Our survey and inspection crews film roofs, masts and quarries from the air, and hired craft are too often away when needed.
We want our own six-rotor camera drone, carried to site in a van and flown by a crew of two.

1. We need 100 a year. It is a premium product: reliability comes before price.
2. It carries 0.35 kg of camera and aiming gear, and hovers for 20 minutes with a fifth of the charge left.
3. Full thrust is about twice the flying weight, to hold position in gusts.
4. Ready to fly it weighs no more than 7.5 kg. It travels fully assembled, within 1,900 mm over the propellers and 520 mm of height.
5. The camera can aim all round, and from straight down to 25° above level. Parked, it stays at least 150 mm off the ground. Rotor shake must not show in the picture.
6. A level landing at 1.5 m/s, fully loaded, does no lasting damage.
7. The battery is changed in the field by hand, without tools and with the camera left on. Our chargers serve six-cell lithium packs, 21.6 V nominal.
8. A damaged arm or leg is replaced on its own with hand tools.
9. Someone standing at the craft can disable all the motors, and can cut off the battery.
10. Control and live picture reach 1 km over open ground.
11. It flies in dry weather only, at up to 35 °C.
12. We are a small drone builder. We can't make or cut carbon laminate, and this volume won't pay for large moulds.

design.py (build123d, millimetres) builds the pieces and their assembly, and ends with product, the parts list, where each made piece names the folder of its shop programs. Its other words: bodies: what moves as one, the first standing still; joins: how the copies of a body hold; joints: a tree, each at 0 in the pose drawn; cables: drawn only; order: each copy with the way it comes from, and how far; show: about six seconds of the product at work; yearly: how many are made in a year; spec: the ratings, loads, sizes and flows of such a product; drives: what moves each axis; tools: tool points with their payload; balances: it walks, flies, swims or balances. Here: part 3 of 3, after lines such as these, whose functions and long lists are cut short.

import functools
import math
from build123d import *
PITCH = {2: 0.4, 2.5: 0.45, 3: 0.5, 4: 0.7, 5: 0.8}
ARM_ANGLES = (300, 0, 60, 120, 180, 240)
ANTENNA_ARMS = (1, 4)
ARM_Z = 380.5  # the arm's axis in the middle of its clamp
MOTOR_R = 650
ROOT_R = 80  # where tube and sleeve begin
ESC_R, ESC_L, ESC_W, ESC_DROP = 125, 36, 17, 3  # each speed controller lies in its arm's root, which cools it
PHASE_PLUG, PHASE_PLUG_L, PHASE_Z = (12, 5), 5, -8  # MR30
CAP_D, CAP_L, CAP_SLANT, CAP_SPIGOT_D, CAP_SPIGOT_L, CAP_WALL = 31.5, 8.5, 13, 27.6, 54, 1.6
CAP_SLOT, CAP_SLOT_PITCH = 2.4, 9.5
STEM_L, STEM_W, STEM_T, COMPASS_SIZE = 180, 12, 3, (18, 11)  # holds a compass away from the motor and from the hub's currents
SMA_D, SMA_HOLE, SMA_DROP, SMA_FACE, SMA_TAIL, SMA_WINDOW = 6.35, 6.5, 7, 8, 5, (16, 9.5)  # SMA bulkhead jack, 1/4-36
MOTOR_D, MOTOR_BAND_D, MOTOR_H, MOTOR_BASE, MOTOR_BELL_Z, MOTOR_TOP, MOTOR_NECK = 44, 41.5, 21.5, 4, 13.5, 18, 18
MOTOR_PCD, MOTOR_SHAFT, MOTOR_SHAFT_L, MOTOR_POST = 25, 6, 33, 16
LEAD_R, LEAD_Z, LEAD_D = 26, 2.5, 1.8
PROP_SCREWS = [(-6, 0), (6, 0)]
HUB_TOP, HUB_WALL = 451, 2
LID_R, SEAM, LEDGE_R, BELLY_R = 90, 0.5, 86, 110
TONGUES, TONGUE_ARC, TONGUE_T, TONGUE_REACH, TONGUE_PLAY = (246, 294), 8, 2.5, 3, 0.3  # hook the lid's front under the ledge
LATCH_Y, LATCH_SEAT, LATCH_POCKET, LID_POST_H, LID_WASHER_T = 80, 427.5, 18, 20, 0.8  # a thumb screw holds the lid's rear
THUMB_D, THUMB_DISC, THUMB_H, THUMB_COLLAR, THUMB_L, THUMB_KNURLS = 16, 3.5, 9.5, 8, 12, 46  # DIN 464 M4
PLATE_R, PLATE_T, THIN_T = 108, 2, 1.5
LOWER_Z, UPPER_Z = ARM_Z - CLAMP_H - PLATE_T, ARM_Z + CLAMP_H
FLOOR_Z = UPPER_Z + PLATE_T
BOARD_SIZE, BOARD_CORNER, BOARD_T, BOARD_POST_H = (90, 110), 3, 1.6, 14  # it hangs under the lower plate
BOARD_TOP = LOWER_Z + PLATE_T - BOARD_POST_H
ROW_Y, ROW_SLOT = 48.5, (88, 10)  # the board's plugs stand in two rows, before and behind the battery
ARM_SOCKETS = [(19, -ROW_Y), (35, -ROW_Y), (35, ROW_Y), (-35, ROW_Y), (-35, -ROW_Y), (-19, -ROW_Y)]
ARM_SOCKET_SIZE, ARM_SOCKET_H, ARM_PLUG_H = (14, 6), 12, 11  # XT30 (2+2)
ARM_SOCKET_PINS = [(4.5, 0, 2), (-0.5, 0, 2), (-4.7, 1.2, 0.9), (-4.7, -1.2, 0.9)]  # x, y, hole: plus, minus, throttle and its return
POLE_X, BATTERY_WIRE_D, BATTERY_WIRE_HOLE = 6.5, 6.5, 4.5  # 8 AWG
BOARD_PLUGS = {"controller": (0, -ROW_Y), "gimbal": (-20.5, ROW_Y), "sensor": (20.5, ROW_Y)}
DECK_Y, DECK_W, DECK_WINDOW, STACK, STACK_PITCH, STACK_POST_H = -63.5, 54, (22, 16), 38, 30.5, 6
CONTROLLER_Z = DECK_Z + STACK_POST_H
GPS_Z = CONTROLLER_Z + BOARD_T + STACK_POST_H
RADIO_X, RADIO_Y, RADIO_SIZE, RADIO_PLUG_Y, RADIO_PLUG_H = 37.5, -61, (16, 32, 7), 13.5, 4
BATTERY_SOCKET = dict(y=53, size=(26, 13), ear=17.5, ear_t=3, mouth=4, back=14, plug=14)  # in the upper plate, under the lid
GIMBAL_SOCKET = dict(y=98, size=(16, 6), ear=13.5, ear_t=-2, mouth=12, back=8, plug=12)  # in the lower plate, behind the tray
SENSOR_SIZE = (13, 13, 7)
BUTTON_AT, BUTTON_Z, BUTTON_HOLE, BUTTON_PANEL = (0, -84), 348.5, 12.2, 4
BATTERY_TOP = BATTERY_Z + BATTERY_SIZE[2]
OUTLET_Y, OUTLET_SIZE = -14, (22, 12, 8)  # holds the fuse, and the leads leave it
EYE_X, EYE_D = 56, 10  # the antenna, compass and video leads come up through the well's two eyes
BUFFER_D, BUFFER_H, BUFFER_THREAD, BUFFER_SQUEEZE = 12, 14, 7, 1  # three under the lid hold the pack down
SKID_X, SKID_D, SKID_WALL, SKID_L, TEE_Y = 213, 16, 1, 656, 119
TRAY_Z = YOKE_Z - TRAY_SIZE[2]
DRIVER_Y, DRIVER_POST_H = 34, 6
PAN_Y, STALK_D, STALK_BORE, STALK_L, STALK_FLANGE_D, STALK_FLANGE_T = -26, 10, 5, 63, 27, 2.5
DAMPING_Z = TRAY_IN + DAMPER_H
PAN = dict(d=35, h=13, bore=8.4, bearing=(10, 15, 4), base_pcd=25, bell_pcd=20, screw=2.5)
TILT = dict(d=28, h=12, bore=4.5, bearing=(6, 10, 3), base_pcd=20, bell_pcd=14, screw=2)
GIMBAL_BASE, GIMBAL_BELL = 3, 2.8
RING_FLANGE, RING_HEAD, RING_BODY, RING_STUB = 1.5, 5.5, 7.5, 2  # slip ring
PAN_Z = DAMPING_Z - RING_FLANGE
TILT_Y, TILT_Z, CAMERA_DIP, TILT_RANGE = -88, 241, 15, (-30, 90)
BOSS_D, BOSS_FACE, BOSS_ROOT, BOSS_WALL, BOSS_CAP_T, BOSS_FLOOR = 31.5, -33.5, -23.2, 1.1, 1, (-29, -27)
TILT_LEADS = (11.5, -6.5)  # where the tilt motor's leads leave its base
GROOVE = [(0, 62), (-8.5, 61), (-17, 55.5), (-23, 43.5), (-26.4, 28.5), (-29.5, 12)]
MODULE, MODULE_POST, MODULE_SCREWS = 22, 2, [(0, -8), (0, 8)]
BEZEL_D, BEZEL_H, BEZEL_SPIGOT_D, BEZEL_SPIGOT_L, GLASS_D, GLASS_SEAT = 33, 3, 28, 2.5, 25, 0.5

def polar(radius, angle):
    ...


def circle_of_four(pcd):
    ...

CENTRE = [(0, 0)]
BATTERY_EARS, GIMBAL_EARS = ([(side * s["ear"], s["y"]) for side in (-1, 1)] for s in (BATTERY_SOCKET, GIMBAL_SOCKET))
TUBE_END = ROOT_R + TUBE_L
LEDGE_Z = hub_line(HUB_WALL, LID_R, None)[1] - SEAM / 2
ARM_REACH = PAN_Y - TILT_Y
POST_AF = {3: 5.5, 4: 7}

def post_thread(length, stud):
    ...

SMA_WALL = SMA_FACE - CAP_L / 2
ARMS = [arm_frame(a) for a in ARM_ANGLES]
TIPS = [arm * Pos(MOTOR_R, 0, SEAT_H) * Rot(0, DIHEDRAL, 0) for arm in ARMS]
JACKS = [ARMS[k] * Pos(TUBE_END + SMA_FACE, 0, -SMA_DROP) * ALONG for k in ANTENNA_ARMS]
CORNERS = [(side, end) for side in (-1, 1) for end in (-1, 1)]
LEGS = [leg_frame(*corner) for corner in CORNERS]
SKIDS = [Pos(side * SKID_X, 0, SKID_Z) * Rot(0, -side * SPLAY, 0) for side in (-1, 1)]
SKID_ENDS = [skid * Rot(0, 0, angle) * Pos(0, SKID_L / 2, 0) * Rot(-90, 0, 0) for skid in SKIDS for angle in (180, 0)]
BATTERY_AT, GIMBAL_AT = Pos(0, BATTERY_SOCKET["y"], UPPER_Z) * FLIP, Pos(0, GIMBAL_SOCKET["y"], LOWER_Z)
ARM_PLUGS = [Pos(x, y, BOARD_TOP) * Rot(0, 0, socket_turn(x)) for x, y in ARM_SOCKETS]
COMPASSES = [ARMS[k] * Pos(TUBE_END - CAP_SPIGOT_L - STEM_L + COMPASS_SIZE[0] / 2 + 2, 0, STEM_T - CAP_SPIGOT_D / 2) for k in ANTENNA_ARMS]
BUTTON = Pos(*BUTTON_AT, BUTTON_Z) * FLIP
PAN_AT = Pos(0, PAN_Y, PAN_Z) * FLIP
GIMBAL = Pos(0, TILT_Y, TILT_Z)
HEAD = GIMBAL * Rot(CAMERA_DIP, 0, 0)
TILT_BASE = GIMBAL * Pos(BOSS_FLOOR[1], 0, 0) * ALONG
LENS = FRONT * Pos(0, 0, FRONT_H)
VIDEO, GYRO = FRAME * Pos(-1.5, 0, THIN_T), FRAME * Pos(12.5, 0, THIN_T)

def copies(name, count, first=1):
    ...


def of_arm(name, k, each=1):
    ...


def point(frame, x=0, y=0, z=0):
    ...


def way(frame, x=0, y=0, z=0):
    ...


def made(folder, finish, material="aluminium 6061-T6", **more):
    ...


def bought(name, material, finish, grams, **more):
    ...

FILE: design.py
def standard(name):
    return {"bought": name, "finish": "stainless steel"}


def tapped(places, d, z0, z1, male=False, pitch=None):
    return [{"male": male, "d": d, "pitch": pitch or PITCH[d], "from": [x, y, z0], "to": [x, y, z1]} for x, y in places]


def hex_post(d, length, grams, stud=0):
    kind = f"male-female hexagon standoff M{d} x {length} + {stud}" if stud else f"hexagon standoff M{d} x {length}, female-female"
    return bought(f"{kind}, {POST_AF[d]} across flats, brass", "brass", "brass", grams,
                  threads=(tapped(CENTRE, d, -1.5 * PITCH[d], -stud, True) if stud else tapped(CENTRE, d, 0, length / 2)) + tapped(CENTRE, d, length, length - post_thread(length, stud)))


def gimbal_motor(axis, name, motor, grams):
    return {f"{axis} motor base": bought(name, "aluminium 7075", "black anodised", grams[0], threads=tapped(circle_of_four(motor["base_pcd"]), motor["screw"], 0, GIMBAL_BASE)),
            f"{axis} motor encoder": bought(name, "FR4", "green plastic", 1),
            f"{axis} motor stator": bought(name, "copper on silicon steel", "copper", grams[1]),
            f"{axis} motor bell": bought(name, "aluminium and steel", "black anodised", grams[2], threads=tapped(circle_of_four(motor["bell_pcd"]), motor["screw"], motor["h"], motor["h"] - GIMBAL_BELL)),
            f"{axis} bearing outer ring": bought(name, "bearing steel", "steel", grams[3]),
            f"{axis} bearing inner ring": bought(name, "bearing steel", "steel", grams[3] / 2)}


def gimbal_fixed(axis):
    return [f"{axis} motor base-1", f"{axis} motor encoder-1", f"{axis} motor stator-1", *copies(f"{axis} bearing outer ring", 2)]


def gimbal_turning(axis):
    return [f"{axis} motor bell-1", *copies(f"{axis} bearing inner ring", 2)]


MOTOR = "brushless outrunner motor 3608, 380 KV, 25.2 V, 18 A, shaft 6, magnets N42SH"
SLIP_RING = "capsule slip ring 7.9 mm, 12 circuits, 2 A, on a mounting flange"
ARMING = "panel push button 12 mm, latching, flush, 2 A"
JACK = "SMA bulkhead jack, 50 ohm, with nut"
GLOSS, BLACK, BRIGHT, GREY = "#121212 paint", "black anodised", "#e6e6e8 aluminium", "#8c8c90 paint"
SMA_PITCH = 0.706

PIECES = {
    "Dome": made("dome", GLOSS, "PA12"),
    "Lid": made("lid", GLOSS, "PA12"),
    "Lower shell": made("lower_shell", GLOSS, "PA12"),
    "Upper plate": made("upper_plate", BLACK),
    "Lower plate": made("lower_plate", BLACK),
    "Deck": made("deck", BLACK),
    "Battery well": made("battery_well", "#2a2a2a plastic", "PA12"),
    "Power board": made("power_board", "blue plastic", "FR4"),
    "Clamp half": made("clamp_half", BRIGHT),
    "Arm sleeve": made("arm_sleeve", BLACK),
    "Arm tube": made("arm_tube", BLACK),
    "Arm cap": made("arm_cap", "#2a2a2a plastic", "PA12"),
    "Antenna cap": made("antenna_cap", "#2a2a2a plastic", "PA12"),
    "Crush post": made("crush_post", BRIGHT),
    "Motor seat": made("motor_seat", BRIGHT),
    "Propeller seat": made("propeller_seat", BLACK),
    "Propeller cap": made("propeller_cap", BLACK),
    "Leg yoke": made("leg_yoke", BRIGHT, "aluminium 7075-T6"),
    "Leg socket": made("leg_socket", BRIGHT, "aluminium 7075-T6"),
    "Strut": made("strut", BLACK, "aluminium 7075-T6"),
    "Skid tee": made("skid_tee", BRIGHT, "aluminium A356"),
    "Skid": made("skid", "#b0b0b4 anodised"),
    "Foam sleeve": made("foam_sleeve", "#303030 foam", "foam"),
    "Skid plug": made("skid_plug", "#d8382c anodised"),
    "Tray": made("tray", BRIGHT),
    "Battery pad": made("battery_pad", "#303030 foam", "foam"),
    "Damping plate": made("damping_plate", BLACK),
    "Stalk": made("stalk", BLACK),
    "Gimbal arm": made("gimbal_arm", GREY, "PA12"),
    "Boss cap": made("boss_cap", GREY, "PA12"),
    "Camera housing": made("camera_housing", GREY, "PA12"),
    "Camera cover": made("camera_cover", GREY, "PA12"),
    "Camera front": made("camera_front", GREY, "PA12"),
    "Camera frame": made("camera_frame", BRIGHT),
    "Lens ring": made("lens_ring", BLACK),

    "Motor base": bought(MOTOR, "aluminium 7075", BRIGHT, 16, threads=tapped(circle_of_four(MOTOR_PCD), 3, 0, MOTOR_BASE)),
    "Motor lead sleeve": bought(MOTOR, "rubber", "black rubber", 0.2),
    "Motor stator core": bought(MOTOR, "silicon steel", "steel", 20),
    "Motor windings": bought(MOTOR, "copper", "copper", 17),
    "Motor bearing outer ring": bought(MOTOR, "bearing steel", "steel", 1.8),
    "Motor bearing inner ring": bought(MOTOR, "bearing steel", "steel", 0.9),
    "Motor shaft": bought(MOTOR, "stainless steel 420", "steel", 6, threads=tapped(CENTRE, 4, MOTOR_SHAFT_L, MOTOR_SHAFT_L - 9)),
    "Motor circlip": bought(MOTOR, "spring steel", "blackened steel", 0.2),
    "Motor bell": bought(MOTOR, "aluminium 7075", BRIGHT, 12, threads=tapped(PROP_SCREWS, 3, MOTOR_H, MOTOR_H - 5.5)),
    "Motor rotor ring": bought(MOTOR, "steel", "#5c5c5e paint", 13),
    "Motor magnets": bought(MOTOR, "neodymium", "nickel", 5),
    "Clockwise propeller": bought("carbon propeller 15.5 x 5.5, clockwise", "carbon fibre", "#a6a6a8 plastic", 28),
    "Anticlockwise propeller": bought("carbon propeller 15.5 x 5.5, anticlockwise", "carbon fibre", "#a6a6a8 plastic", 28),
    **gimbal_motor("Pan", "brushless gimbal motor 35 x 13, hollow shaft, magnetic encoder, 24 V, 1 A", PAN, (7, 16, 17, 1.2)),
    **gimbal_motor("Tilt", "brushless gimbal motor 28 x 12, hollow shaft, magnetic encoder, 24 V, 0.8 A", TILT, (5, 9, 11, 0.5)),
    "Slip ring body": bought(SLIP_RING, "PBT", "black plastic", 3),
    "Slip ring rotor": bought(SLIP_RING, "PBT", "black plastic", 1),
    "Battery": bought("lithium-ion battery pack 6S3P of 21700 cells, 21.6 V, 15 Ah, 150 A, with 125 A fuse, protection and balancing board and thermistor", "lithium-ion", "#1d2a6b plastic", 1400),
    "Battery plug": bought("keyed two-pole anti-spark plug, 7 mm contacts, 150 A", "PA6", "yellow plastic", 18),
    "Battery socket": bought("keyed two-pole panel socket, 7 mm contacts, 150 A", "PA6", "yellow plastic", 20, threads=tapped([(x, 0) for x, _ in BATTERY_EARS], 3, 0, BATTERY_SOCKET["ear_t"])),
    "Arm plug": bought("XT30 (2+2) plug, 30 A", "PA6", "yellow plastic", 1.6),
    "Arm socket": bought("XT30 (2+2) upright board socket, 30 A", "PA6", "yellow plastic", 1.8),
    "Gimbal plug": bought("keyed plug, 8 poles, 3 A", "PA6", "black plastic", 2),
    "Gimbal socket": bought("keyed panel socket, 8 poles, 3 A", "PA6", "black plastic", 3),
    "Current sensor": bought("Hall current sensor 150 A, 5 V", "PBT", "blue plastic", 5),
    "Speed controller": bought("brushless speed controller 30 A, 25.2 V, with heat sink for a 28 mm tube", "FR4 and aluminium", "red anodised", 16),
    "Motor plug": bought("MR30 three-pole plug, 30 A", "PA6", "yellow plastic", 1.5),
    "Flight controller": bought("flight controller board with inertial sensors and barometer, 5 V 2 W", "FR4", "black plastic", 11),
    "Positioning board": bought("satellite positioning board, 5 V 0.4 W", "FR4 and ceramic", "#d9b99b plastic", 15),
    "Compass board": bought("three-axis compass board, 5 V 0.05 W", "FR4", "blue plastic", 1),
    "Video transmitter": bought("video transmitter module 5.8 GHz, 5 V 2 W", "FR4", "green plastic", 9),
    "Control receiver": bought("two-way control and telemetry radio module 2.4 GHz, coaxial socket, 5 V 0.8 W", "FR4", "green plastic", 8),
    "Gimbal driver": bought("two-axis brushless gimbal driver board, 25.2 V, 1.5 A a motor", "FR4", "blue plastic", 9),
    "Camera module": bought("camera module with lens, 5 V 1 W", "FR4, aluminium and glass", "black plastic", 18, threads=tapped(MODULE_SCREWS, 2, 0, MODULE_POST + 3)),

    "Video board": bought("video encoder board, 5 V 1 W", "FR4", "green plastic", 2),
    "Gyro board": bought("gyro sensor board, 5 V 0.05 W", "FR4", "blue plastic", 0.5),
    "Front glass": bought("domed cover glass 25 mm, concentric faces, no power, coated", "glass", "#5c3238 glass", 2.6),
    "Antenna": bought("right-angle rod antenna, SMA, 50 ohm", "TPE over wire", "black plastic", 12, threads=tapped(CENTRE, SMA_D, 2, 7, pitch=SMA_PITCH)),
    "Antenna jack": bought(JACK, "brass", "gold", 3, threads=tapped(CENTRE, SMA_D, -SMA_WALL, 6.5, True, SMA_PITCH)),
    "Antenna nut": bought(JACK, "brass", "blackened steel", 0.4, threads=tapped(CENTRE, SMA_D, 0, 1.8, pitch=SMA_PITCH)),
    "Arming button body": bought(ARMING, "stainless steel 304", "stainless steel", 5, threads=tapped(CENTRE, 12, 0, -12, True, 0.75)),
    "Arming button plunger": bought(ARMING, "stainless steel 304", "stainless steel", 0.8),
    "Arming button nut": bought(ARMING, "nickel brass", "nickel", 1.1, threads=tapped(CENTRE, 12, -2, -5, pitch=0.75)),
    "Damping ball": bought("gimbal damping ball 15 mm, 0.8 N/mm", "silicone", "black rubber", 1.3),
    "Deck ball": bought("flight controller damping ball 6 mm, 0.3 N/mm", "silicone", "black rubber", 0.3),
    "Lid buffer": bought("stop buffer 12 x 14, tapped M5, 30 Shore A", "silicone", "black rubber", 2.5, threads=tapped(CENTRE, 5, 0, -BUFFER_THREAD)),
    "Thumb screw": bought("knurled thumb screw DIN 464 M4 x 12, with nylon locking patch", "stainless steel 303", "blackened steel", 8.7, threads=tapped(CENTRE, 4, 0, -THUMB_L, True)),
    "Retaining washer": bought("retaining washer M4, 9 x 0.8, nylon", "pa66", "white plastic", 0.05),
    "Saddle washer": bought("saddle washer M4 for 30 mm tube, 4 thick", "aluminium", BRIGHT, 0.7),
    "Skid pin": bought("slotted spring pin ISO 8752 3 x 20, heavy duty, 6.32 kN", "spring steel", "stainless steel", 0.66, flexible=True),
    **{name: bought("slotted spring pin ISO 8752 3 x 12, heavy duty, 6.32 kN", "spring steel", "stainless steel", 0.393, flexible=True) for name in ("Leg pin", "Tray pin")},
    "Stack post": hex_post(3, STACK_POST_H, 1.4, 6),
    "Lid post": hex_post(4, LID_POST_H, 5.57),
    "Dome insert": {"bought": "INSERT M3x4"},
    **{name: standard(size) for name, size in {
        "Dome screw": "ISO4762 M3x6", "Shell nut": "CLINCH M3", "Shell screw": "ISO7380 M3x6", "Clamp nut": "CLINCH M3", "Clamp bolt": "ISO4762 M3x45", "Clamp screw": "ISO7380 M3x6",
        "Key post": "STANDOFF M3x6", "Arm pin nut": "CLINCH M4", "Arm pin screw": "ISO7380 M4x10", "Socket nut": "CLINCH M3", "Controller post": "STANDOFF M3x6", "Driver post": "STANDOFF M3x6",
        "Seat bolt": "ISO7380 M4x40", "Motor screw": "ISO4762 M3x8", "Propeller screw": "ISO7380 M3x14", "Cap washer": "ISO7089 M4", "Cap screw": "ISO7380 M4x12",
        "Board post": "STANDOFF M3x14", "Board screw": "ISO7380 M3x6", "Stack screw": "ISO7380 M3x5", "Lid post screw": "ISO7380 M4x10", "Lid screw": "ISO7380 M5x10",
        "Well nut": "CLINCH M3", "Well screw": "ISO7380 M3x8", "Socket screw": "ISO7380 M3x6", "Yoke nut": "CLINCH M4", "Yoke bolt": "ISO10642 M4x25", "Tray screw": "ISO4762 M3x20",
        "Driver screw": "ISO7380 M3x6", "Pan motor screw": "ISO7380 M2.5x6", "Stalk screw": "ISO7380 M2.5x5", "Gimbal arm screw": "ISO7380 M2.5x5",
        "Tilt motor screw": "ISO4762 M2x4", "Housing screw": "ISO4762 M2x4", "Module screw": "ISO4762 M2x5", "Front screw": "TAPPING 2.2x6.5", "Frame screw": "TAPPING 2.2x6.5"}.items()},
}

SIX = range(len(ARM_ANGLES))
ROTOR_NAMES = [f"rotor {k + 1}" for k in SIX]
PROPELLERS = [f"{'Anticlockwise' if k % 2 else 'Clockwise'} propeller-{k // 2 + 1}" for k in SIX]
CAPS = [f"Antenna cap-{ANTENNA_ARMS.index(k) + 1}" if k in ANTENNA_ARMS else f"Arm cap-{k + 1 - sum(a < k for a in ANTENNA_ARMS)}" for k in SIX]
RADIOS = ["Video transmitter-1", "Control receiver-1"]
CAMERA_PARTS = ["Camera housing-1", "Camera cover-1", "Camera front-1", "Camera frame-1", "Camera module-1", "Video board-1", "Gyro board-1", "Lens ring-1", "Front glass-1",
                *copies("Housing screw", 4), *copies("Front screw", 4), *copies("Frame screw", 2), *copies("Module screw", 2)]


def motor_fixed(k):
    return [*[f"Motor {part}-{k + 1}" for part in ("base", "lead sleeve", "stator core", "windings")], *of_arm("Motor bearing outer ring", k, 2)]


def motor_turning(k):
    return [*[f"Motor {part}-{k + 1}" for part in ("shaft", "circlip", "bell", "rotor ring", "magnets")], *of_arm("Motor bearing inner ring", k, 2)]


BODIES = {
    "airframe": ["Dome-1"],
    **{ROTOR_NAMES[k]: [*motor_turning(k), PROPELLERS[k], *[f"{part}-{k + 1}" for part in ("Propeller seat", "Propeller cap", "Cap washer", "Cap screw")], *of_arm("Propeller screw", k, 2)] for k in SIX},
    "gimbal": [*gimbal_turning("Pan"), "Slip ring rotor-1", "Stalk-1", *copies("Stalk screw", 4), "Gimbal arm-1", "Gimbal arm screw-1", "Boss cap-1", *gimbal_fixed("Tilt"), *copies("Tilt motor screw", 4)],
    "camera": [*gimbal_turning("Tilt"), *CAMERA_PARTS],
    "button": ["Arming button plunger-1"],
}

JOINS = [
    *[[c, "Dome-1", "press"] for c in copies("Dome insert", 6)],  # knurled, and melted in
    *[[c, "Upper plate-1", "press"] for c in copies("Clamp nut", 24) + copies("Key post", 6) + copies("Well nut", 2)],
    *[[c, "Lower plate-1", "press"] for c in copies("Shell nut", 5) + copies("Yoke nut", 4) + copies("Socket nut", 2) + copies("Arm pin nut", 6) + copies("Board post", 4)],
    *[[c, sheet, "press"] for name, sheet in (("Controller post", "Deck-1"), ("Driver post", "Tray-1")) for c in copies(name, 4)],
    *[[f"Arm sleeve-{k + 1}", f"Arm tube-{k + 1}", "glue"] for k in SIX],
    *[[c, CAPS[k], "glue"] for k in SIX for c in of_arm("Crush post", k, 2)],
    *[[f"Compass board-{j}", f"Antenna cap-{j}", "glue"] for j in (1, 2)],
    *[[f"Speed controller-{k + 1}", f"Arm tube-{k + 1}", "glue"] for k in SIX],  # thermal silicone
    *[[f"Arm socket-{k + 1}", "Power board-1", "solder"] for k in SIX],
    *[[f"{plug}-{k + 1}", f"{socket}-{k + 1}", "press"] for k in SIX for plug, socket in (("Motor plug", "Speed controller"), ("Arm plug", "Arm socket"))],  # held by their sprung contacts
    *[[f"{name} plug-1", f"{name} socket-1", "press"] for name in ("Battery", "Gimbal")],  # likewise
    *[[c, "Upper plate-1", "glue"] for c in RADIOS],  # thermal tape
    *[[c, other, "snap"] for c in copies("Deck ball", 4) for other in ("Upper plate-1", "Deck-1")],
    ["Current sensor-1", "Battery socket-1", "glue"],
    *[[c, "Leg yoke-2", "press"] for c in copies("Tray pin", 2)],
    *[[f"Leg pin-{k + 1}", other, "press"] for k, (_, end) in enumerate(CORNERS) for other in (f"Leg socket-{k + 1}", f"Leg yoke-{1 if end < 0 else 2}")],
    *[[f"Strut-{k}", f"{end}-{k}", "glue"] for k in range(1, 5) for end in ("Leg socket", "Skid tee")],  # the epoxy cures once the skids are in
    *[[f"Skid pin-{k}", f"Skid tee-{k}", "press"] for k in range(1, 5)],
    *[[f"{part}-{k}", f"Skid-{(k + 1) // 2}", how] for k in range(1, 5) for part, how in (("Skid pin", "press"), ("Skid plug", "glue"))],
    *[[f"Foam sleeve-{k}", f"Skid-{(k + 1) // 2}", "press"] for k in range(1, 5)],  # stretched on
    ["Battery pad-1", "Lower plate-1", "glue"],
    ["Battery-1", "Battery pad-1", "rests"],  # in its well, and under the lid's buffers
    *[[c, other, "snap"] for c in copies("Damping ball", 4) for other in ("Tray-1", "Damping plate-1")],
    ["Slip ring rotor-1", "Pan motor bell-1", "glue"],  # a dab of silicone
    ["Stalk-1", "Gimbal arm-1", "glue"],  # epoxy carries the head; the screw clocks it and backs the bond up
    ["Boss cap-1", "Gimbal arm-1", "glue"],  # tape: it is prised off to reach the screws
    ["Camera cover-1", "Camera housing-1", "glue"],  # tape likewise
    ["Lens ring-1", "Camera front-1", "glue"],
    ["Front glass-1", "Lens ring-1", "glue"],
    *[[c, "Camera frame-1", "glue"] for c in ("Video board-1", "Gyro board-1")],  # thermal tape
]

WORLD = Pos(0, 0, 0)
ABOVE, BELOW, LEFT, RIGHT = [0, 0, 1], [0, 0, -1], [1, 0, 0], [-1, 0, 0]
AHEAD, BEHIND = way(HEAD, y=-1), way(HEAD, y=1)


def put(names, source=None, travel=0):
    return {"put": [names] if isinstance(names, str) else names, **({"from": source, "travel": travel} if source else {})}


def arm_steps(k):
    out, back, up, down, n = way(ARMS[k], x=1), way(ARMS[k], x=-1), way(ARMS[k], z=1), way(ARMS[k], z=-1), k + 1
    cap, reach = [put(CAPS[k])], CAP_SPIGOT_L + 10
    if k in ANTENNA_ARMS:
        j, reach = ANTENNA_ARMS.index(k) + 1, reach + STEM_L
        cap += [{"put": [f"Antenna jack-{j}"], "path": [[14.9 * v for v in back], [20 * v for v in down]]}, put(f"Antenna nut-{j}", out, 15), put(f"Compass board-{j}", up, 30)]
    return [{"group": f"drive {n}", "steps": [put(motor_fixed(k) + motor_turning(k)), put(f"Motor seat-{n}", BELOW, 30), put(of_arm("Motor screw", k, 4), BELOW, 35)]},
            {"group": f"cap {n}", "steps": [*cap, put(of_arm("Crush post", k, 2), up, 35)]},
            {"group": f"controller {n}", "steps": [put(f"Speed controller-{n}"), put(f"Motor plug-{n}", out, 10)]},
            {"group": f"arm {n}", "steps": [
                put(f"Arm tube-{n}"), put(f"Arm sleeve-{n}", back, 115), put(f"@cap {n}", out, reach), put(f"@drive {n}", up, 40),
                put(of_arm("Saddle washer", k, 2), down, 15), put(of_arm("Seat bolt", k, 2), down, 50), put(f"@controller {n}", back, 75)]}]


# Every screw in metal but the lid's thumb screw goes in with thread locker. Cables are threaded as their parts go in.
# A motor's leads pass the arm's cap before their plug is soldered on, and are plugged to the speed controller outside the arm's root.
# The power board is soldered on the bench, the battery socket's two leads too; it takes its small plugs and goes up as one with that socket.
# The gimbal is wired on the bench, from the slip ring down, before its housing and cap close it; it goes in and out whole, and unplugs at the driver.
# A pack is changed by hand: undo the thumb screw, draw the lid back and off, pull the plug, lift the pack.
# An arm slides out once its plugs are pulled, its pin screw is out and its four bolts are slack. A leg comes off its yoke and its skid by two spring pins.
ORDER = [
    *[step for k in SIX for step in arm_steps(k)],
    {"group": "upper frame", "steps": [
        put("Upper plate-1"), put(copies("Clamp nut", 24) + copies("Key post", 6), ABOVE, 10), put(copies("Well nut", 2), BELOW, 10),
        put(copies("Clamp half", 6), BELOW, 15), put(copies("Clamp screw", 12), ABOVE, 15),
        put("Lid post-1", ABOVE, 15), put("Lid post screw-1", BELOW, 30), put(RADIOS, ABOVE, 25), put(copies("Deck ball", 4), ABOVE, 25)]},
    {"group": "lower frame", "steps": [
        put("Lower plate-1"), put(copies("Shell nut", 5) + copies("Yoke nut", 4) + copies("Socket nut", 2) + copies("Board post", 4), ABOVE, 20), put(copies("Arm pin nut", 6), BELOW, 20),
        put(copies("Clamp half", 6, 7), ABOVE, 15), put(copies("Clamp screw", 12, 13), BELOW, 20),
        put("Gimbal socket-1", BELOW, 25), put(copies("Socket screw", 2, 3), BELOW, 20), put("Battery pad-1", ABOVE, 25)]},
    {"group": "battery inlet", "steps": [put("Battery socket-1"), put("Current sensor-1", BELOW, 15)]},
    {"group": "power board", "steps": [put("Power board-1"), put(copies("Arm socket", 6), ABOVE, 10)]},
    {"group": "belly", "steps": [put("Lower shell-1"), put(["Arming button body-1", "Arming button plunger-1"], BELOW, 35), put("Arming button nut-1", ABOVE, 30)]},
    {"group": "avionics", "steps": [
        put("Deck-1"), put(copies("Controller post", 4), BELOW, 15),
        put("Flight controller-1", ABOVE, 30), put(copies("Stack post", 4), ABOVE, 25), put("Positioning board-1", ABOVE, 20), put(copies("Stack screw", 4), ABOVE, 15)]},
    {"group": "lid", "steps": [put("Lid-1"), put(copies("Lid buffer", 3), BELOW, 30), put(copies("Lid screw", 3), ABOVE, 20)]},
    {"group": "camera works", "steps": [
        put("Camera frame-1"), put("Camera module-1", AHEAD, 10), put(copies("Module screw", 2), BEHIND, 10), put(["Video board-1", "Gyro board-1"], BEHIND, 10),
        put("Camera front-1", AHEAD, 35), put(copies("Frame screw", 2), BEHIND, 15), put("Lens ring-1", AHEAD, 10), put("Front glass-1", AHEAD, 10)]},
    {"group": "gimbal", "steps": [
        put(gimbal_fixed("Pan") + gimbal_turning("Pan")), put(["Slip ring body-1", "Slip ring rotor-1"], ABOVE, 20), put("Stalk-1", BELOW, 15), put(copies("Stalk screw", 4), BELOW, 75),
        put("Gimbal arm-1", BELOW, 30), put("Gimbal arm screw-1", [0, 1, 0], 15), put(gimbal_fixed("Tilt") + gimbal_turning("Tilt"), LEFT, 45), put(copies("Tilt motor screw", 4), RIGHT, 15),
        put("Camera housing-1", LEFT, 55), put(copies("Housing screw", 4), LEFT, 45), put("@camera works", AHEAD, 40), put(copies("Front screw", 4), AHEAD, 15),
        put("Camera cover-1", LEFT, 10), put("Boss cap-1", RIGHT, 10)]},
    {"group": "payload", "steps": [
        put("Tray-1"), put(copies("Driver post", 4), BELOW, 15), put(copies("Damping ball", 4), ABOVE, 50), put("Damping plate-1", ABOVE, 30),
        put("Gimbal driver-1", ABOVE, 45), put(copies("Driver screw", 4), ABOVE, 45), put("@gimbal", BELOW, 30), put(copies("Pan motor screw", 4), ABOVE, 30)]},
    {"group": "rear yoke", "steps": [put("Leg yoke-2"), put(copies("Tray pin", 2), BELOW, 35)]},

    put("Dome-1"), put(copies("Dome insert", 6), BELOW, 60), put("@upper frame", BELOW, 75), put(copies("Dome screw", 6), BELOW, 60),
    *[put(f"@arm {k + 1}", way(ARMS[k], x=1), 65) for k in SIX],
    put("@lower frame", BELOW, 35), put(copies("Arm pin screw", 6), BELOW, 20), put(copies("Clamp bolt", 24), BELOW, 60),
    put("@battery inlet", BELOW, 65), put(copies("Socket screw", 2), ABOVE, 30), put("@power board", BELOW, 25), put(copies("Board screw", 4), BELOW, 15),
    put("Battery well-1", ABOVE, 70), put(copies("Well screw", 2), ABOVE, 30),
    *[{"put": [f"Arm plug-{k + 1}"], "path": [[0, 0, 12], [0, -y / 2, 0], [0, 0, 65]]} for k, (_, y) in enumerate(ARM_SOCKETS)],
    {"put": ["@avionics"], "path": [[0, 0, 5], [0, 4, 0], [0, 0, 20]]},  # the deck's front corners go under the dome's ledge
    put("@belly", BELOW, 35), put(copies("Shell screw", 5), BELOW, 25), put("Leg yoke-1", BELOW, 25), put("@rear yoke", BELOW, 25), put(copies("Yoke bolt", 4), BELOW, 40),
    *[put(f"{part}-{k + 1}", way(leg, z=-1), 45) for k, leg in enumerate(LEGS) for part in ("Leg socket", "Strut", "Skid tee")],
    *[put(f"Leg pin-{k + 1}", way(leg, x=side), 20) for k, (leg, (side, _)) in enumerate(zip(LEGS, CORNERS))],
    put(copies("Skid", 2), [0, -1, 0], SKID_L),
    *[put(copies("Skid pin", 2, 2 * k + 1), way(skid, z=-1), 25) for k, skid in enumerate(SKIDS)],
    *[put(f"{part}-{k + 1}", way(end, z=1), travel) for k, end in enumerate(SKID_ENDS) for part, travel in (("Skid plug", 20), ("Foam sleeve", 125))],
    put("@payload", BELOW, 40), put(copies("Tray screw", 4), BELOW, 50), put("Gimbal plug-1", BELOW, 25),
    put("Battery-1", ABOVE, 70), put("Battery plug-1", ABOVE, 30), put("Retaining washer-1", ABOVE, 10),
    {"put": ["@lid"], "turn": {"at": [0, polar(LID_R, TONGUES[0])[1], LEDGE_Z - HUB_WALL], "axis": LEFT, "angle": 1.5}, "path": [[0, TONGUE_REACH + 1, 0], [0, 0, 30]]},
    put("Thumb screw-1", ABOVE, 30),
    *[put(f"Antenna-{j + 1}", way(jack, z=1), 15) for j, jack in enumerate(JACKS)],
    put(copies("Propeller seat", 6), ABOVE, 20), put(PROPELLERS, ABOVE, 20), put(copies("Propeller screw", 12), ABOVE, 20),
    put(copies("Propeller cap", 6), ABOVE, 20), put(copies("Cap washer", 6), ABOVE, 10), put(copies("Cap screw", 6), ABOVE, 20),
]


def stop(frame, at, toward, body="airframe"):
    return [body, point(frame, *at), way(frame, *toward)]


def cable(d, colour, *stops):
    return {"d": d, "finish": f"{colour} rubber", "through": list(stops)}


def at(frame, x, y, z):
    return (frame * Pos(x, y, z)).position


def laid(d, colour, *corners):
    """A cable in the airframe, straight from corner to corner and bent round each with a radius of a little over three diameters."""
    corners = [Vector(c) for c in corners]
    runs = [(b - a).normalized() for a, b in zip(corners, corners[1:])]
    stops = [(corners[0], runs[0])]
    for corner, before, after in zip(corners[1:], runs, runs[1:]):
        tangent = 3.2 * d * math.tan(math.radians(before.get_angle(after) / 2))
        stops += [(corner - before * tangent, before), (corner + after * tangent, after)] if tangent > 0.5 else [(corner, before + after)]
    return cable(d, colour, *[stop(Pos(p), (0, 0, 0), run) for p, run in [*stops, (corners[-1], runs[-1])]])


OUT, IN, RISE, FALL, AFT, FORE = (1, 0, 0), (-1, 0, 0), (0, 0, 1), (0, 0, -1), (0, 1, 0), (0, -1, 0)
DRIVER_Z, RING_Z = TRAY_Z + DRIVER_POST_H + BOARD_T + 2, DAMPING_Z + RING_HEAD - 1.5
PLUG_TOP, STACK_PLUG_Z, RADIO_TOP = BOARD_TOP + ARM_SOCKET_H + ARM_PLUG_H, CONTROLLER_Z + BOARD_T + 2, FLOOR_Z + BOARD_T + RADIO_PLUG_H
LANE_R = 72  # between the well and the clamps
PAN_LEAD_BOW, PAN_LEAD_STRAIGHT = 9, 3
BAY = [Rot(0, 0, a) for a in ARM_ANGLES]


def phase_wire(k, n):
    y, arm, tip = 2 * n, ARMS[k], TIPS[k]
    return cable(LEAD_D, "#e8702a", stop(arm, (ESC_R + ESC_L / 2 + PHASE_PLUG_L, 1.7 * y, PHASE_Z), OUT), stop(arm, (ESC_R + 90, y, 8), OUT),
                 stop(arm, (MOTOR_R - 70, y, 8), OUT), stop(arm, (MOTOR_R - 22, 7.5, y + 2), OUT), stop(arm, (MOTOR_R + 18, 7.5, y + 2), OUT),
                 stop(arm, (TUBE_END + 1, y, CAP_SLOT_PITCH), OUT), stop(arm, (TUBE_END + 21, y, CAP_SLOT_PITCH), OUT), stop(arm, (TUBE_END + 29, y, CAP_SLOT_PITCH + 8), RISE),
                 stop(arm, (TUBE_END + 21, y, CAP_SLOT_PITCH + 16), IN), stop(tip, (LEAD_R, y, LEAD_Z), IN))


def controller_wire(k, n, d, colour):
    """From the arm's plug into its root; the side arms' leads go round the well's corner."""
    pole, z, low = at(ARM_PLUGS[k], ARM_SOCKET_PINS[n][0], 0, 0), PLUG_TOP + 8 + 2.6 * n, 2.6 * n - 10.5
    corner = [(math.copysign(LANE_R, pole.X), pole.Y, z)] if k in ANTENNA_ARMS else []
    return laid(d, colour, (pole.X, pole.Y, PLUG_TOP), (pole.X, pole.Y, z), *corner, at(BAY[k], LANE_R, 0, z), at(BAY[k], ROOT_R + 4, 0, z),
                at(ARMS[k], ESC_R - ESC_L / 2 - 4, 0, low), at(ARMS[k], ESC_R - ESC_L / 2, 0, low))


def through_eye(side, dx, dy, top, z):
    """Down through an eye of the well and into the lane beside it."""
    x, y = side * (EYE_X + dx), dy - ROW_Y
    return [(x, y, top), (x, y, z), (side * (LANE_R + 1), y, z)]


def coax(k, side):
    arm, plug, z = ARMS[k], (side * RADIO_X, RADIO_Y + RADIO_PLUG_Y), ARM_Z + 6.5
    return laid(1.8, "#b98a5a", (*plug, RADIO_TOP), (*plug, RADIO_TOP + 7), *through_eye(side, 1, 2, RADIO_TOP + 7, z), at(BAY[k], LANE_R + 1, 0, z), at(BAY[k], ESC_R - 20, 0, z),
                at(arm, ESC_R + 25, -7.5, 2), at(arm, MOTOR_R - 40, -7.5, -3), at(arm, MOTOR_R + 19, -7.5, -3), at(arm, TUBE_END - 5, 0, -SMA_DROP), at(arm, TUBE_END + CAP_L / 2 - SMA_TAIL, 0, -SMA_DROP))


def compass_lead(k, side, board):
    z, plug = ARM_Z + 9, BOARD_T + 2
    return laid(1.2, "white", (side * STACK / 2, DECK_Y + 7, STACK_PLUG_Z), (side * (RADIO_X - 8), DECK_Y + 7, STACK_PLUG_Z), *through_eye(side, -2, -2, STACK_PLUG_Z, z), at(BAY[k], LANE_R + 1, 0, z),
                at(BAY[k], ESC_R - 20, 0, z), at(ARMS[k], ESC_R + 25, 8, 2), at(board, -60, 6, plug + 3), at(board, -25, 0, plug), at(board, -COMPASS_SIZE[0] / 2, 0, plug))


def battery_wires(x, colour):
    """From the pack's top into the plug, and from the socket down to the power board."""
    y, plug, back = BATTERY_SOCKET["y"], UPPER_Z + BATTERY_SOCKET["mouth"] + BATTERY_SOCKET["plug"], UPPER_Z - BATTERY_SOCKET["back"]
    loop, outlet = plug + 3.3 * BATTERY_WIRE_D, (x, OUTLET_Y + OUTLET_SIZE[1] / 2, BATTERY_TOP + OUTLET_SIZE[2] / 2)
    return [laid(BATTERY_WIRE_D, colour, outlet, Vector(outlet) + (0, 6, 0), (x, y - 28, loop), (x, y, loop), (x, y, plug)),
            laid(BATTERY_WIRE_D, colour, (x, y, back), (x, y, back - SENSOR_SIZE[2] - 5), (x, ROW_Y, BOARD_TOP + 7), (x, ROW_Y, BOARD_TOP))]


def tray_lead(x, colour):
    plug = LOWER_Z - GIMBAL_SOCKET["mouth"] - GIMBAL_SOCKET["plug"]
    return laid(1.8, colour, (x, DRIVER_Y + STACK / 2, DRIVER_Z), (x, GIMBAL_SOCKET["y"], DRIVER_Z), (x, GIMBAL_SOCKET["y"], plug))


def from_gimbal_socket(x, rise, colour, *corners):
    y, back = GIMBAL_SOCKET["y"], LOWER_Z + GIMBAL_SOCKET["back"]
    return laid(1.8, colour, (x, y, back), (x, y, back + rise), *corners)


def gimbal_supply(x, colour):
    plug, z = (BOARD_PLUGS["gimbal"][0] + 1.25 * (x + 1), ROW_Y), LOWER_Z + GIMBAL_SOCKET["back"] + 7
    return from_gimbal_socket(x, 7, colour, (*plug, z), (*plug, BOARD_TOP))


def video_lead():
    z, plug = ARM_Z + 12, (RADIO_X, RADIO_Y - RADIO_PLUG_Y)
    return from_gimbal_socket(2, z - LOWER_Z - GIMBAL_SOCKET["back"], "grey", (12, 72, z), (LANE_R + 1, ROW_Y - 4, z), *through_eye(1, 2, -2, RADIO_TOP + 7, z)[::-1], (*plug, RADIO_TOP + 7), (*plug, RADIO_TOP))


def under_controller(d, x, start):
    """From below up through the windows of plate and deck."""
    return laid(d, "grey", start, (*start[:2], ARM_Z - 2), (x, DECK_Y, UPPER_Z - 5), (x, DECK_Y, CONTROLLER_Z - 4))


def pan_lead(x, side, colour):
    """From the driver to the pan motor, in a bow that leaves the damped mount its whole travel."""
    plug, motor = Vector(x + 2, DRIVER_Y - STACK / 2, DRIVER_Z), Vector(x, PAN_Y + PAN["d"] / 2 - 0.5, PAN_Z - 1.5)
    bow, straight = (plug + motor) / 2 + (side * PAN_LEAD_BOW, 0, 0), Vector(0, PAN_LEAD_STRAIGHT, 0)
    return laid(1.5, colour, plug, plug - straight, bow + straight, bow - straight, motor + straight, motor)


def gimbal_lead(x, z, colour, *end):
    return cable(1, colour, stop(WORLD, (x, PAN_Y, PAN_Z - RING_BODY - RING_STUB), FALL, "gimbal"), stop(GIMBAL, (x, ARM_REACH, z + 4), FALL, "gimbal"),
                 stop(GIMBAL, (x - 4, ARM_REACH - 0.4, z), (-1, -0.12, 0), "gimbal"),
                 *[stop(GIMBAL, (*b, z), (c[0] - a[0], c[1] - a[1], 0), "gimbal") for a, b, c in zip(GROOVE[1:], GROOVE[2:], GROOVE[3:])], *end)


def tilt_lead(n, colour):
    z = -8 - 1.1 * n
    return gimbal_lead(0.55 + 1.1 * n, z, colour, stop(GIMBAL, (-28.5, 18, z + 0.8), (-0.18, -1, 0.15), "gimbal"), stop(GIMBAL, (-29.4, 13.5, z + 1.7), (0, -1, 0.1), "gimbal"),
                       stop(GIMBAL, (BOSS_FLOOR[1], TILT_LEADS[0], TILT_LEADS[1] + 0.55 - 1.1 * n), OUT, "gimbal"))


def camera_lead(n, colour):
    """Through the tilt motor's hollow shaft, and in a slack loop over the frame to the video board."""
    z, dz = -5.8 - 1.1 * n, 0.6 - 1.2 * n
    return gimbal_lead(1.1 * n - 1.65, z, colour, stop(GIMBAL, (-29.4, 13, z + 1.8), (-0.2, -1, 0.2), "gimbal"), stop(GIMBAL, (-30.8, 5, dz - 1.5), (0, -1, 0.35), "gimbal"),
                       stop(GIMBAL, (-26, 0, dz), OUT, "gimbal"), stop(HEAD, (-15, dz, 0), OUT, "camera"), stop(HEAD, (-9.8, 3 + dz, 4.5), (0.2, 0.5, 1), "camera"),
                       stop(HEAD, (dz - 9, 10, 11.5), AFT, "camera"), stop(HEAD, (dz - 8, 20, 3), FALL, "camera"), stop(VIDEO, (dz - 6.5, -2, BOARD_T + 3), FALL, "camera"))


def radio_lead(side):
    x, y = side * (RADIO_X - 2), DECK_Y - 3
    return laid(1.5, "white", (side * STACK / 2, y, STACK_PLUG_Z), (x, y, STACK_PLUG_Z), (x, y, FLOOR_Z + RADIO_SIZE[2]))


# Supply rails
#   21.6 V (25.2 V full), 35 A in hover, 110 A with all six motors at their peak: battery with 125 A fuse, 8 AWG leads, 150 A plug and socket, Hall sensor, power board
#     six speed controllers, 30 A each, by XT30 plugs and 16 AWG pairs; each drives its rotor motor (18 A peak) by an MR30 plug and three orange 18 AWG phase wires, and reads its position from back EMF
#     gimbal driver, 1.5 A, by a 3 A fuse, the red and black pair and the gimbal plug; it drives the pan motor and reads its encoder directly, and the tilt motor and its encoder through the slip ring
#   5 V, 2 A, from the power board's fused converter: flight controller (ribbon), and through it the positioning board, two compasses and two radios; Hall sensor; the lamp and buzzer on the board
#   5 V, 0.5 A, from the gimbal driver, through the slip ring: camera module, video board and gyro board
# Signals
#   throttle: flight controller, ribbon, power board, arm plug, one white lead to each speed controller
#   heading: a compass in each side arm, by a white lead to the flight controller
#   control and telemetry: the right arm's antenna, coaxial cable, control receiver, flight controller
#   video and gimbal commands: slip ring, gimbal driver, grey lead, video transmitter, and on to the flight controller; a coaxial cable from the transmitter to the left arm's antenna
#   stop: the arming button reaches the flight controller's safety input and cuts all six throttles; pulling the battery plug isolates the pack. No axis has a brake.
# Signal, ribbon and gimbal leads have several cores each and are drawn as one strand; their small board plugs are part of the boards
# Each motor's three wires are twisted along the arm, and have slack to be plugged outside its root; they are drawn straight
CABLES = [
    *[phase_wire(k, n) for k in SIX for n in (-1, 0, 1)],
    *[controller_wire(k, *wire) for k in SIX for wire in ((0, 2.4, "red"), (1, 2.4, "black"), (2, 1.2, "white"))],
    *[coax(k, side) for k, side in zip(ANTENNA_ARMS, (1, -1))],
    *[compass_lead(*lead) for lead in zip(ANTENNA_ARMS, (1, -1), COMPASSES)],
    *battery_wires(POLE_X, "red"), *battery_wires(-POLE_X, "black"),
    under_controller(3, -3, (*BOARD_PLUGS["controller"], BOARD_TOP)), under_controller(2, 4, (*BUTTON_AT, BUTTON_Z + 23)),
    laid(1.2, "white", at(BATTERY_AT, POLE_X + SENSOR_SIZE[0] / 2, 0, BATTERY_SOCKET["back"] + 4), at(BATTERY_AT, BOARD_PLUGS["sensor"][0], 0, BATTERY_SOCKET["back"] + 4),
         (*BOARD_PLUGS["sensor"], LOWER_Z + 4), (*BOARD_PLUGS["sensor"], BOARD_TOP)),
    *[tray_lead(*lead) for lead in ((-2, "red"), (0, "black"), (2, "grey"))],
    gimbal_supply(-2, "red"), gimbal_supply(0, "black"), video_lead(),
    laid(1, "white", *[(-STACK / 2 - dx, DECK_Y + 2, z) for dx, z in ((0, STACK_PLUG_Z), (5, STACK_PLUG_Z), (5, GPS_Z + BOARD_T + 1.5), (0, GPS_Z + BOARD_T + 1.5))]),
    radio_lead(1), radio_lead(-1),
    pan_lead(4, 1, "black"), pan_lead(2, -1, "white"),
    *[laid(1.5, colour, (x - 4, DRIVER_Y - STACK / 2 + 2.5, DRIVER_Z + 2), (x - 4, DRIVER_Y - STACK / 2 + 2.5, RING_Z + 4), (x, PAN_Y + 12, RING_Z), (x, PAN_Y + 3.8, RING_Z)) for x, colour in ((-0.9, "black"), (0.9, "white"))],
    tilt_lead(0, "black"), tilt_lead(1, "white"), camera_lead(0, "red"), camera_lead(1, "grey"),
    *[cable(0.8, colour, stop(VIDEO, (2, y, 3), RISE, "camera"), stop(VIDEO, (8, y, 9), OUT, "camera"), stop(GYRO, (0, y, 2.6), FALL, "camera")) for y, colour in ((-0.6, "white"), (0.6, "black"))],
    *[cable(0.8, colour, stop(VIDEO, (x, 2.5, 3), RISE, "camera"), stop(VIDEO, (x + 1, 8, 8), AFT, "camera"), stop(VIDEO, (x + 2, 16.5, -1), FALL, "camera"),
            stop(VIDEO, (x + 2, MODULE / 2, -THIN_T - MODULE_POST - BOARD_T - 0.5), (0, -1, 0.4), "camera")) for x, colour in ((2.8, "white"), (4, "black"))],
]

SPIN = {name: 1 if k % 2 else -1 for k, name in enumerate(ROTOR_NAMES)}


def flying(turns, **gimbal):
    return {**{name: 360 * turns * hand for name, hand in SPIN.items()}, **gimbal}


product = {
    "name": "Six-rotor camera drone",
    "yearly": 100,
    "pieces": PIECES,
    "bodies": BODIES,
    "joins": JOINS,
    "joints": [
        *[{"name": name, "type": "hinge", "on": "airframe", "moves": name, "at": point(tip, z=MOTOR_H / 2), "axis": ABOVE} for name, tip in zip(ROTOR_NAMES, TIPS)],
        {"name": "pan", "type": "hinge", "on": "airframe", "moves": "gimbal", "at": point(PAN_AT, z=PAN["h"] / 2), "axis": ABOVE, "range": [-320, 320]},
        {"name": "tilt", "type": "hinge", "on": "gimbal", "moves": "camera", "at": point(TILT_BASE, z=TILT["h"] / 2), "axis": [1, 0, 0], "range": [limit - CAMERA_DIP for limit in TILT_RANGE]},
        {"name": "arming button", "type": "slide", "on": "airframe", "moves": "button", "at": point(BUTTON, z=1.5), "axis": ABOVE, "range": [0, 1.5]},
    ],
    "drives": [
        *[{"joint": name, "by": [f"Motor stator core-{k + 1}", f"Motor magnets-{k + 1}"], "rated": 0.25, "peak": 0.45, "speed": 36000} for k, name in enumerate(ROTOR_NAMES)],
        {"joint": "pan", "by": ["Pan motor stator-1", "Pan motor bell-1"], "rated": 0.05, "peak": 0.1, "speed": 120},
        {"joint": "tilt", "by": ["Tilt motor stator-1", "Tilt motor bell-1"], "rated": 0.03, "peak": 0.06, "speed": 120},
    ],
    "tools": [
        {"on": "Lens ring-1", "at": point(LENS, z=BEZEL_H), "payload_kg": 0.03},
        {"on": "Damping plate-1", "at": point(PAN_AT), "payload_kg": 0.12}],
    "balances": True,
    "cables": CABLES,
    "order": ORDER,
    "show": [
        {"move": {"arming button": 1.5}, "seconds": 0.3},
        {"move": flying(2), "seconds": 0.8},
        {"move": flying(6, pan=-160, tilt=30), "seconds": 1.5, "steady": True},
        {"move": flying(12, pan=170, tilt=75), "seconds": 2.2, "steady": True},
        {"move": flying(15, pan=60, tilt=-40), "seconds": 1.1, "steady": True},
        {"move": flying(17, pan=0, tilt=0), "seconds": 1},
    ],
    "spec": {"grams": 6300,
             "size": [None, None, 460], "volts": 21.6, "watts": 750, "run_hours": 0.33,
             "loads": [{"on": "Motor seat-1", "newtons": 21, "way": ABOVE}]},  # one rotor's full thrust; all six lift twice the weight
}
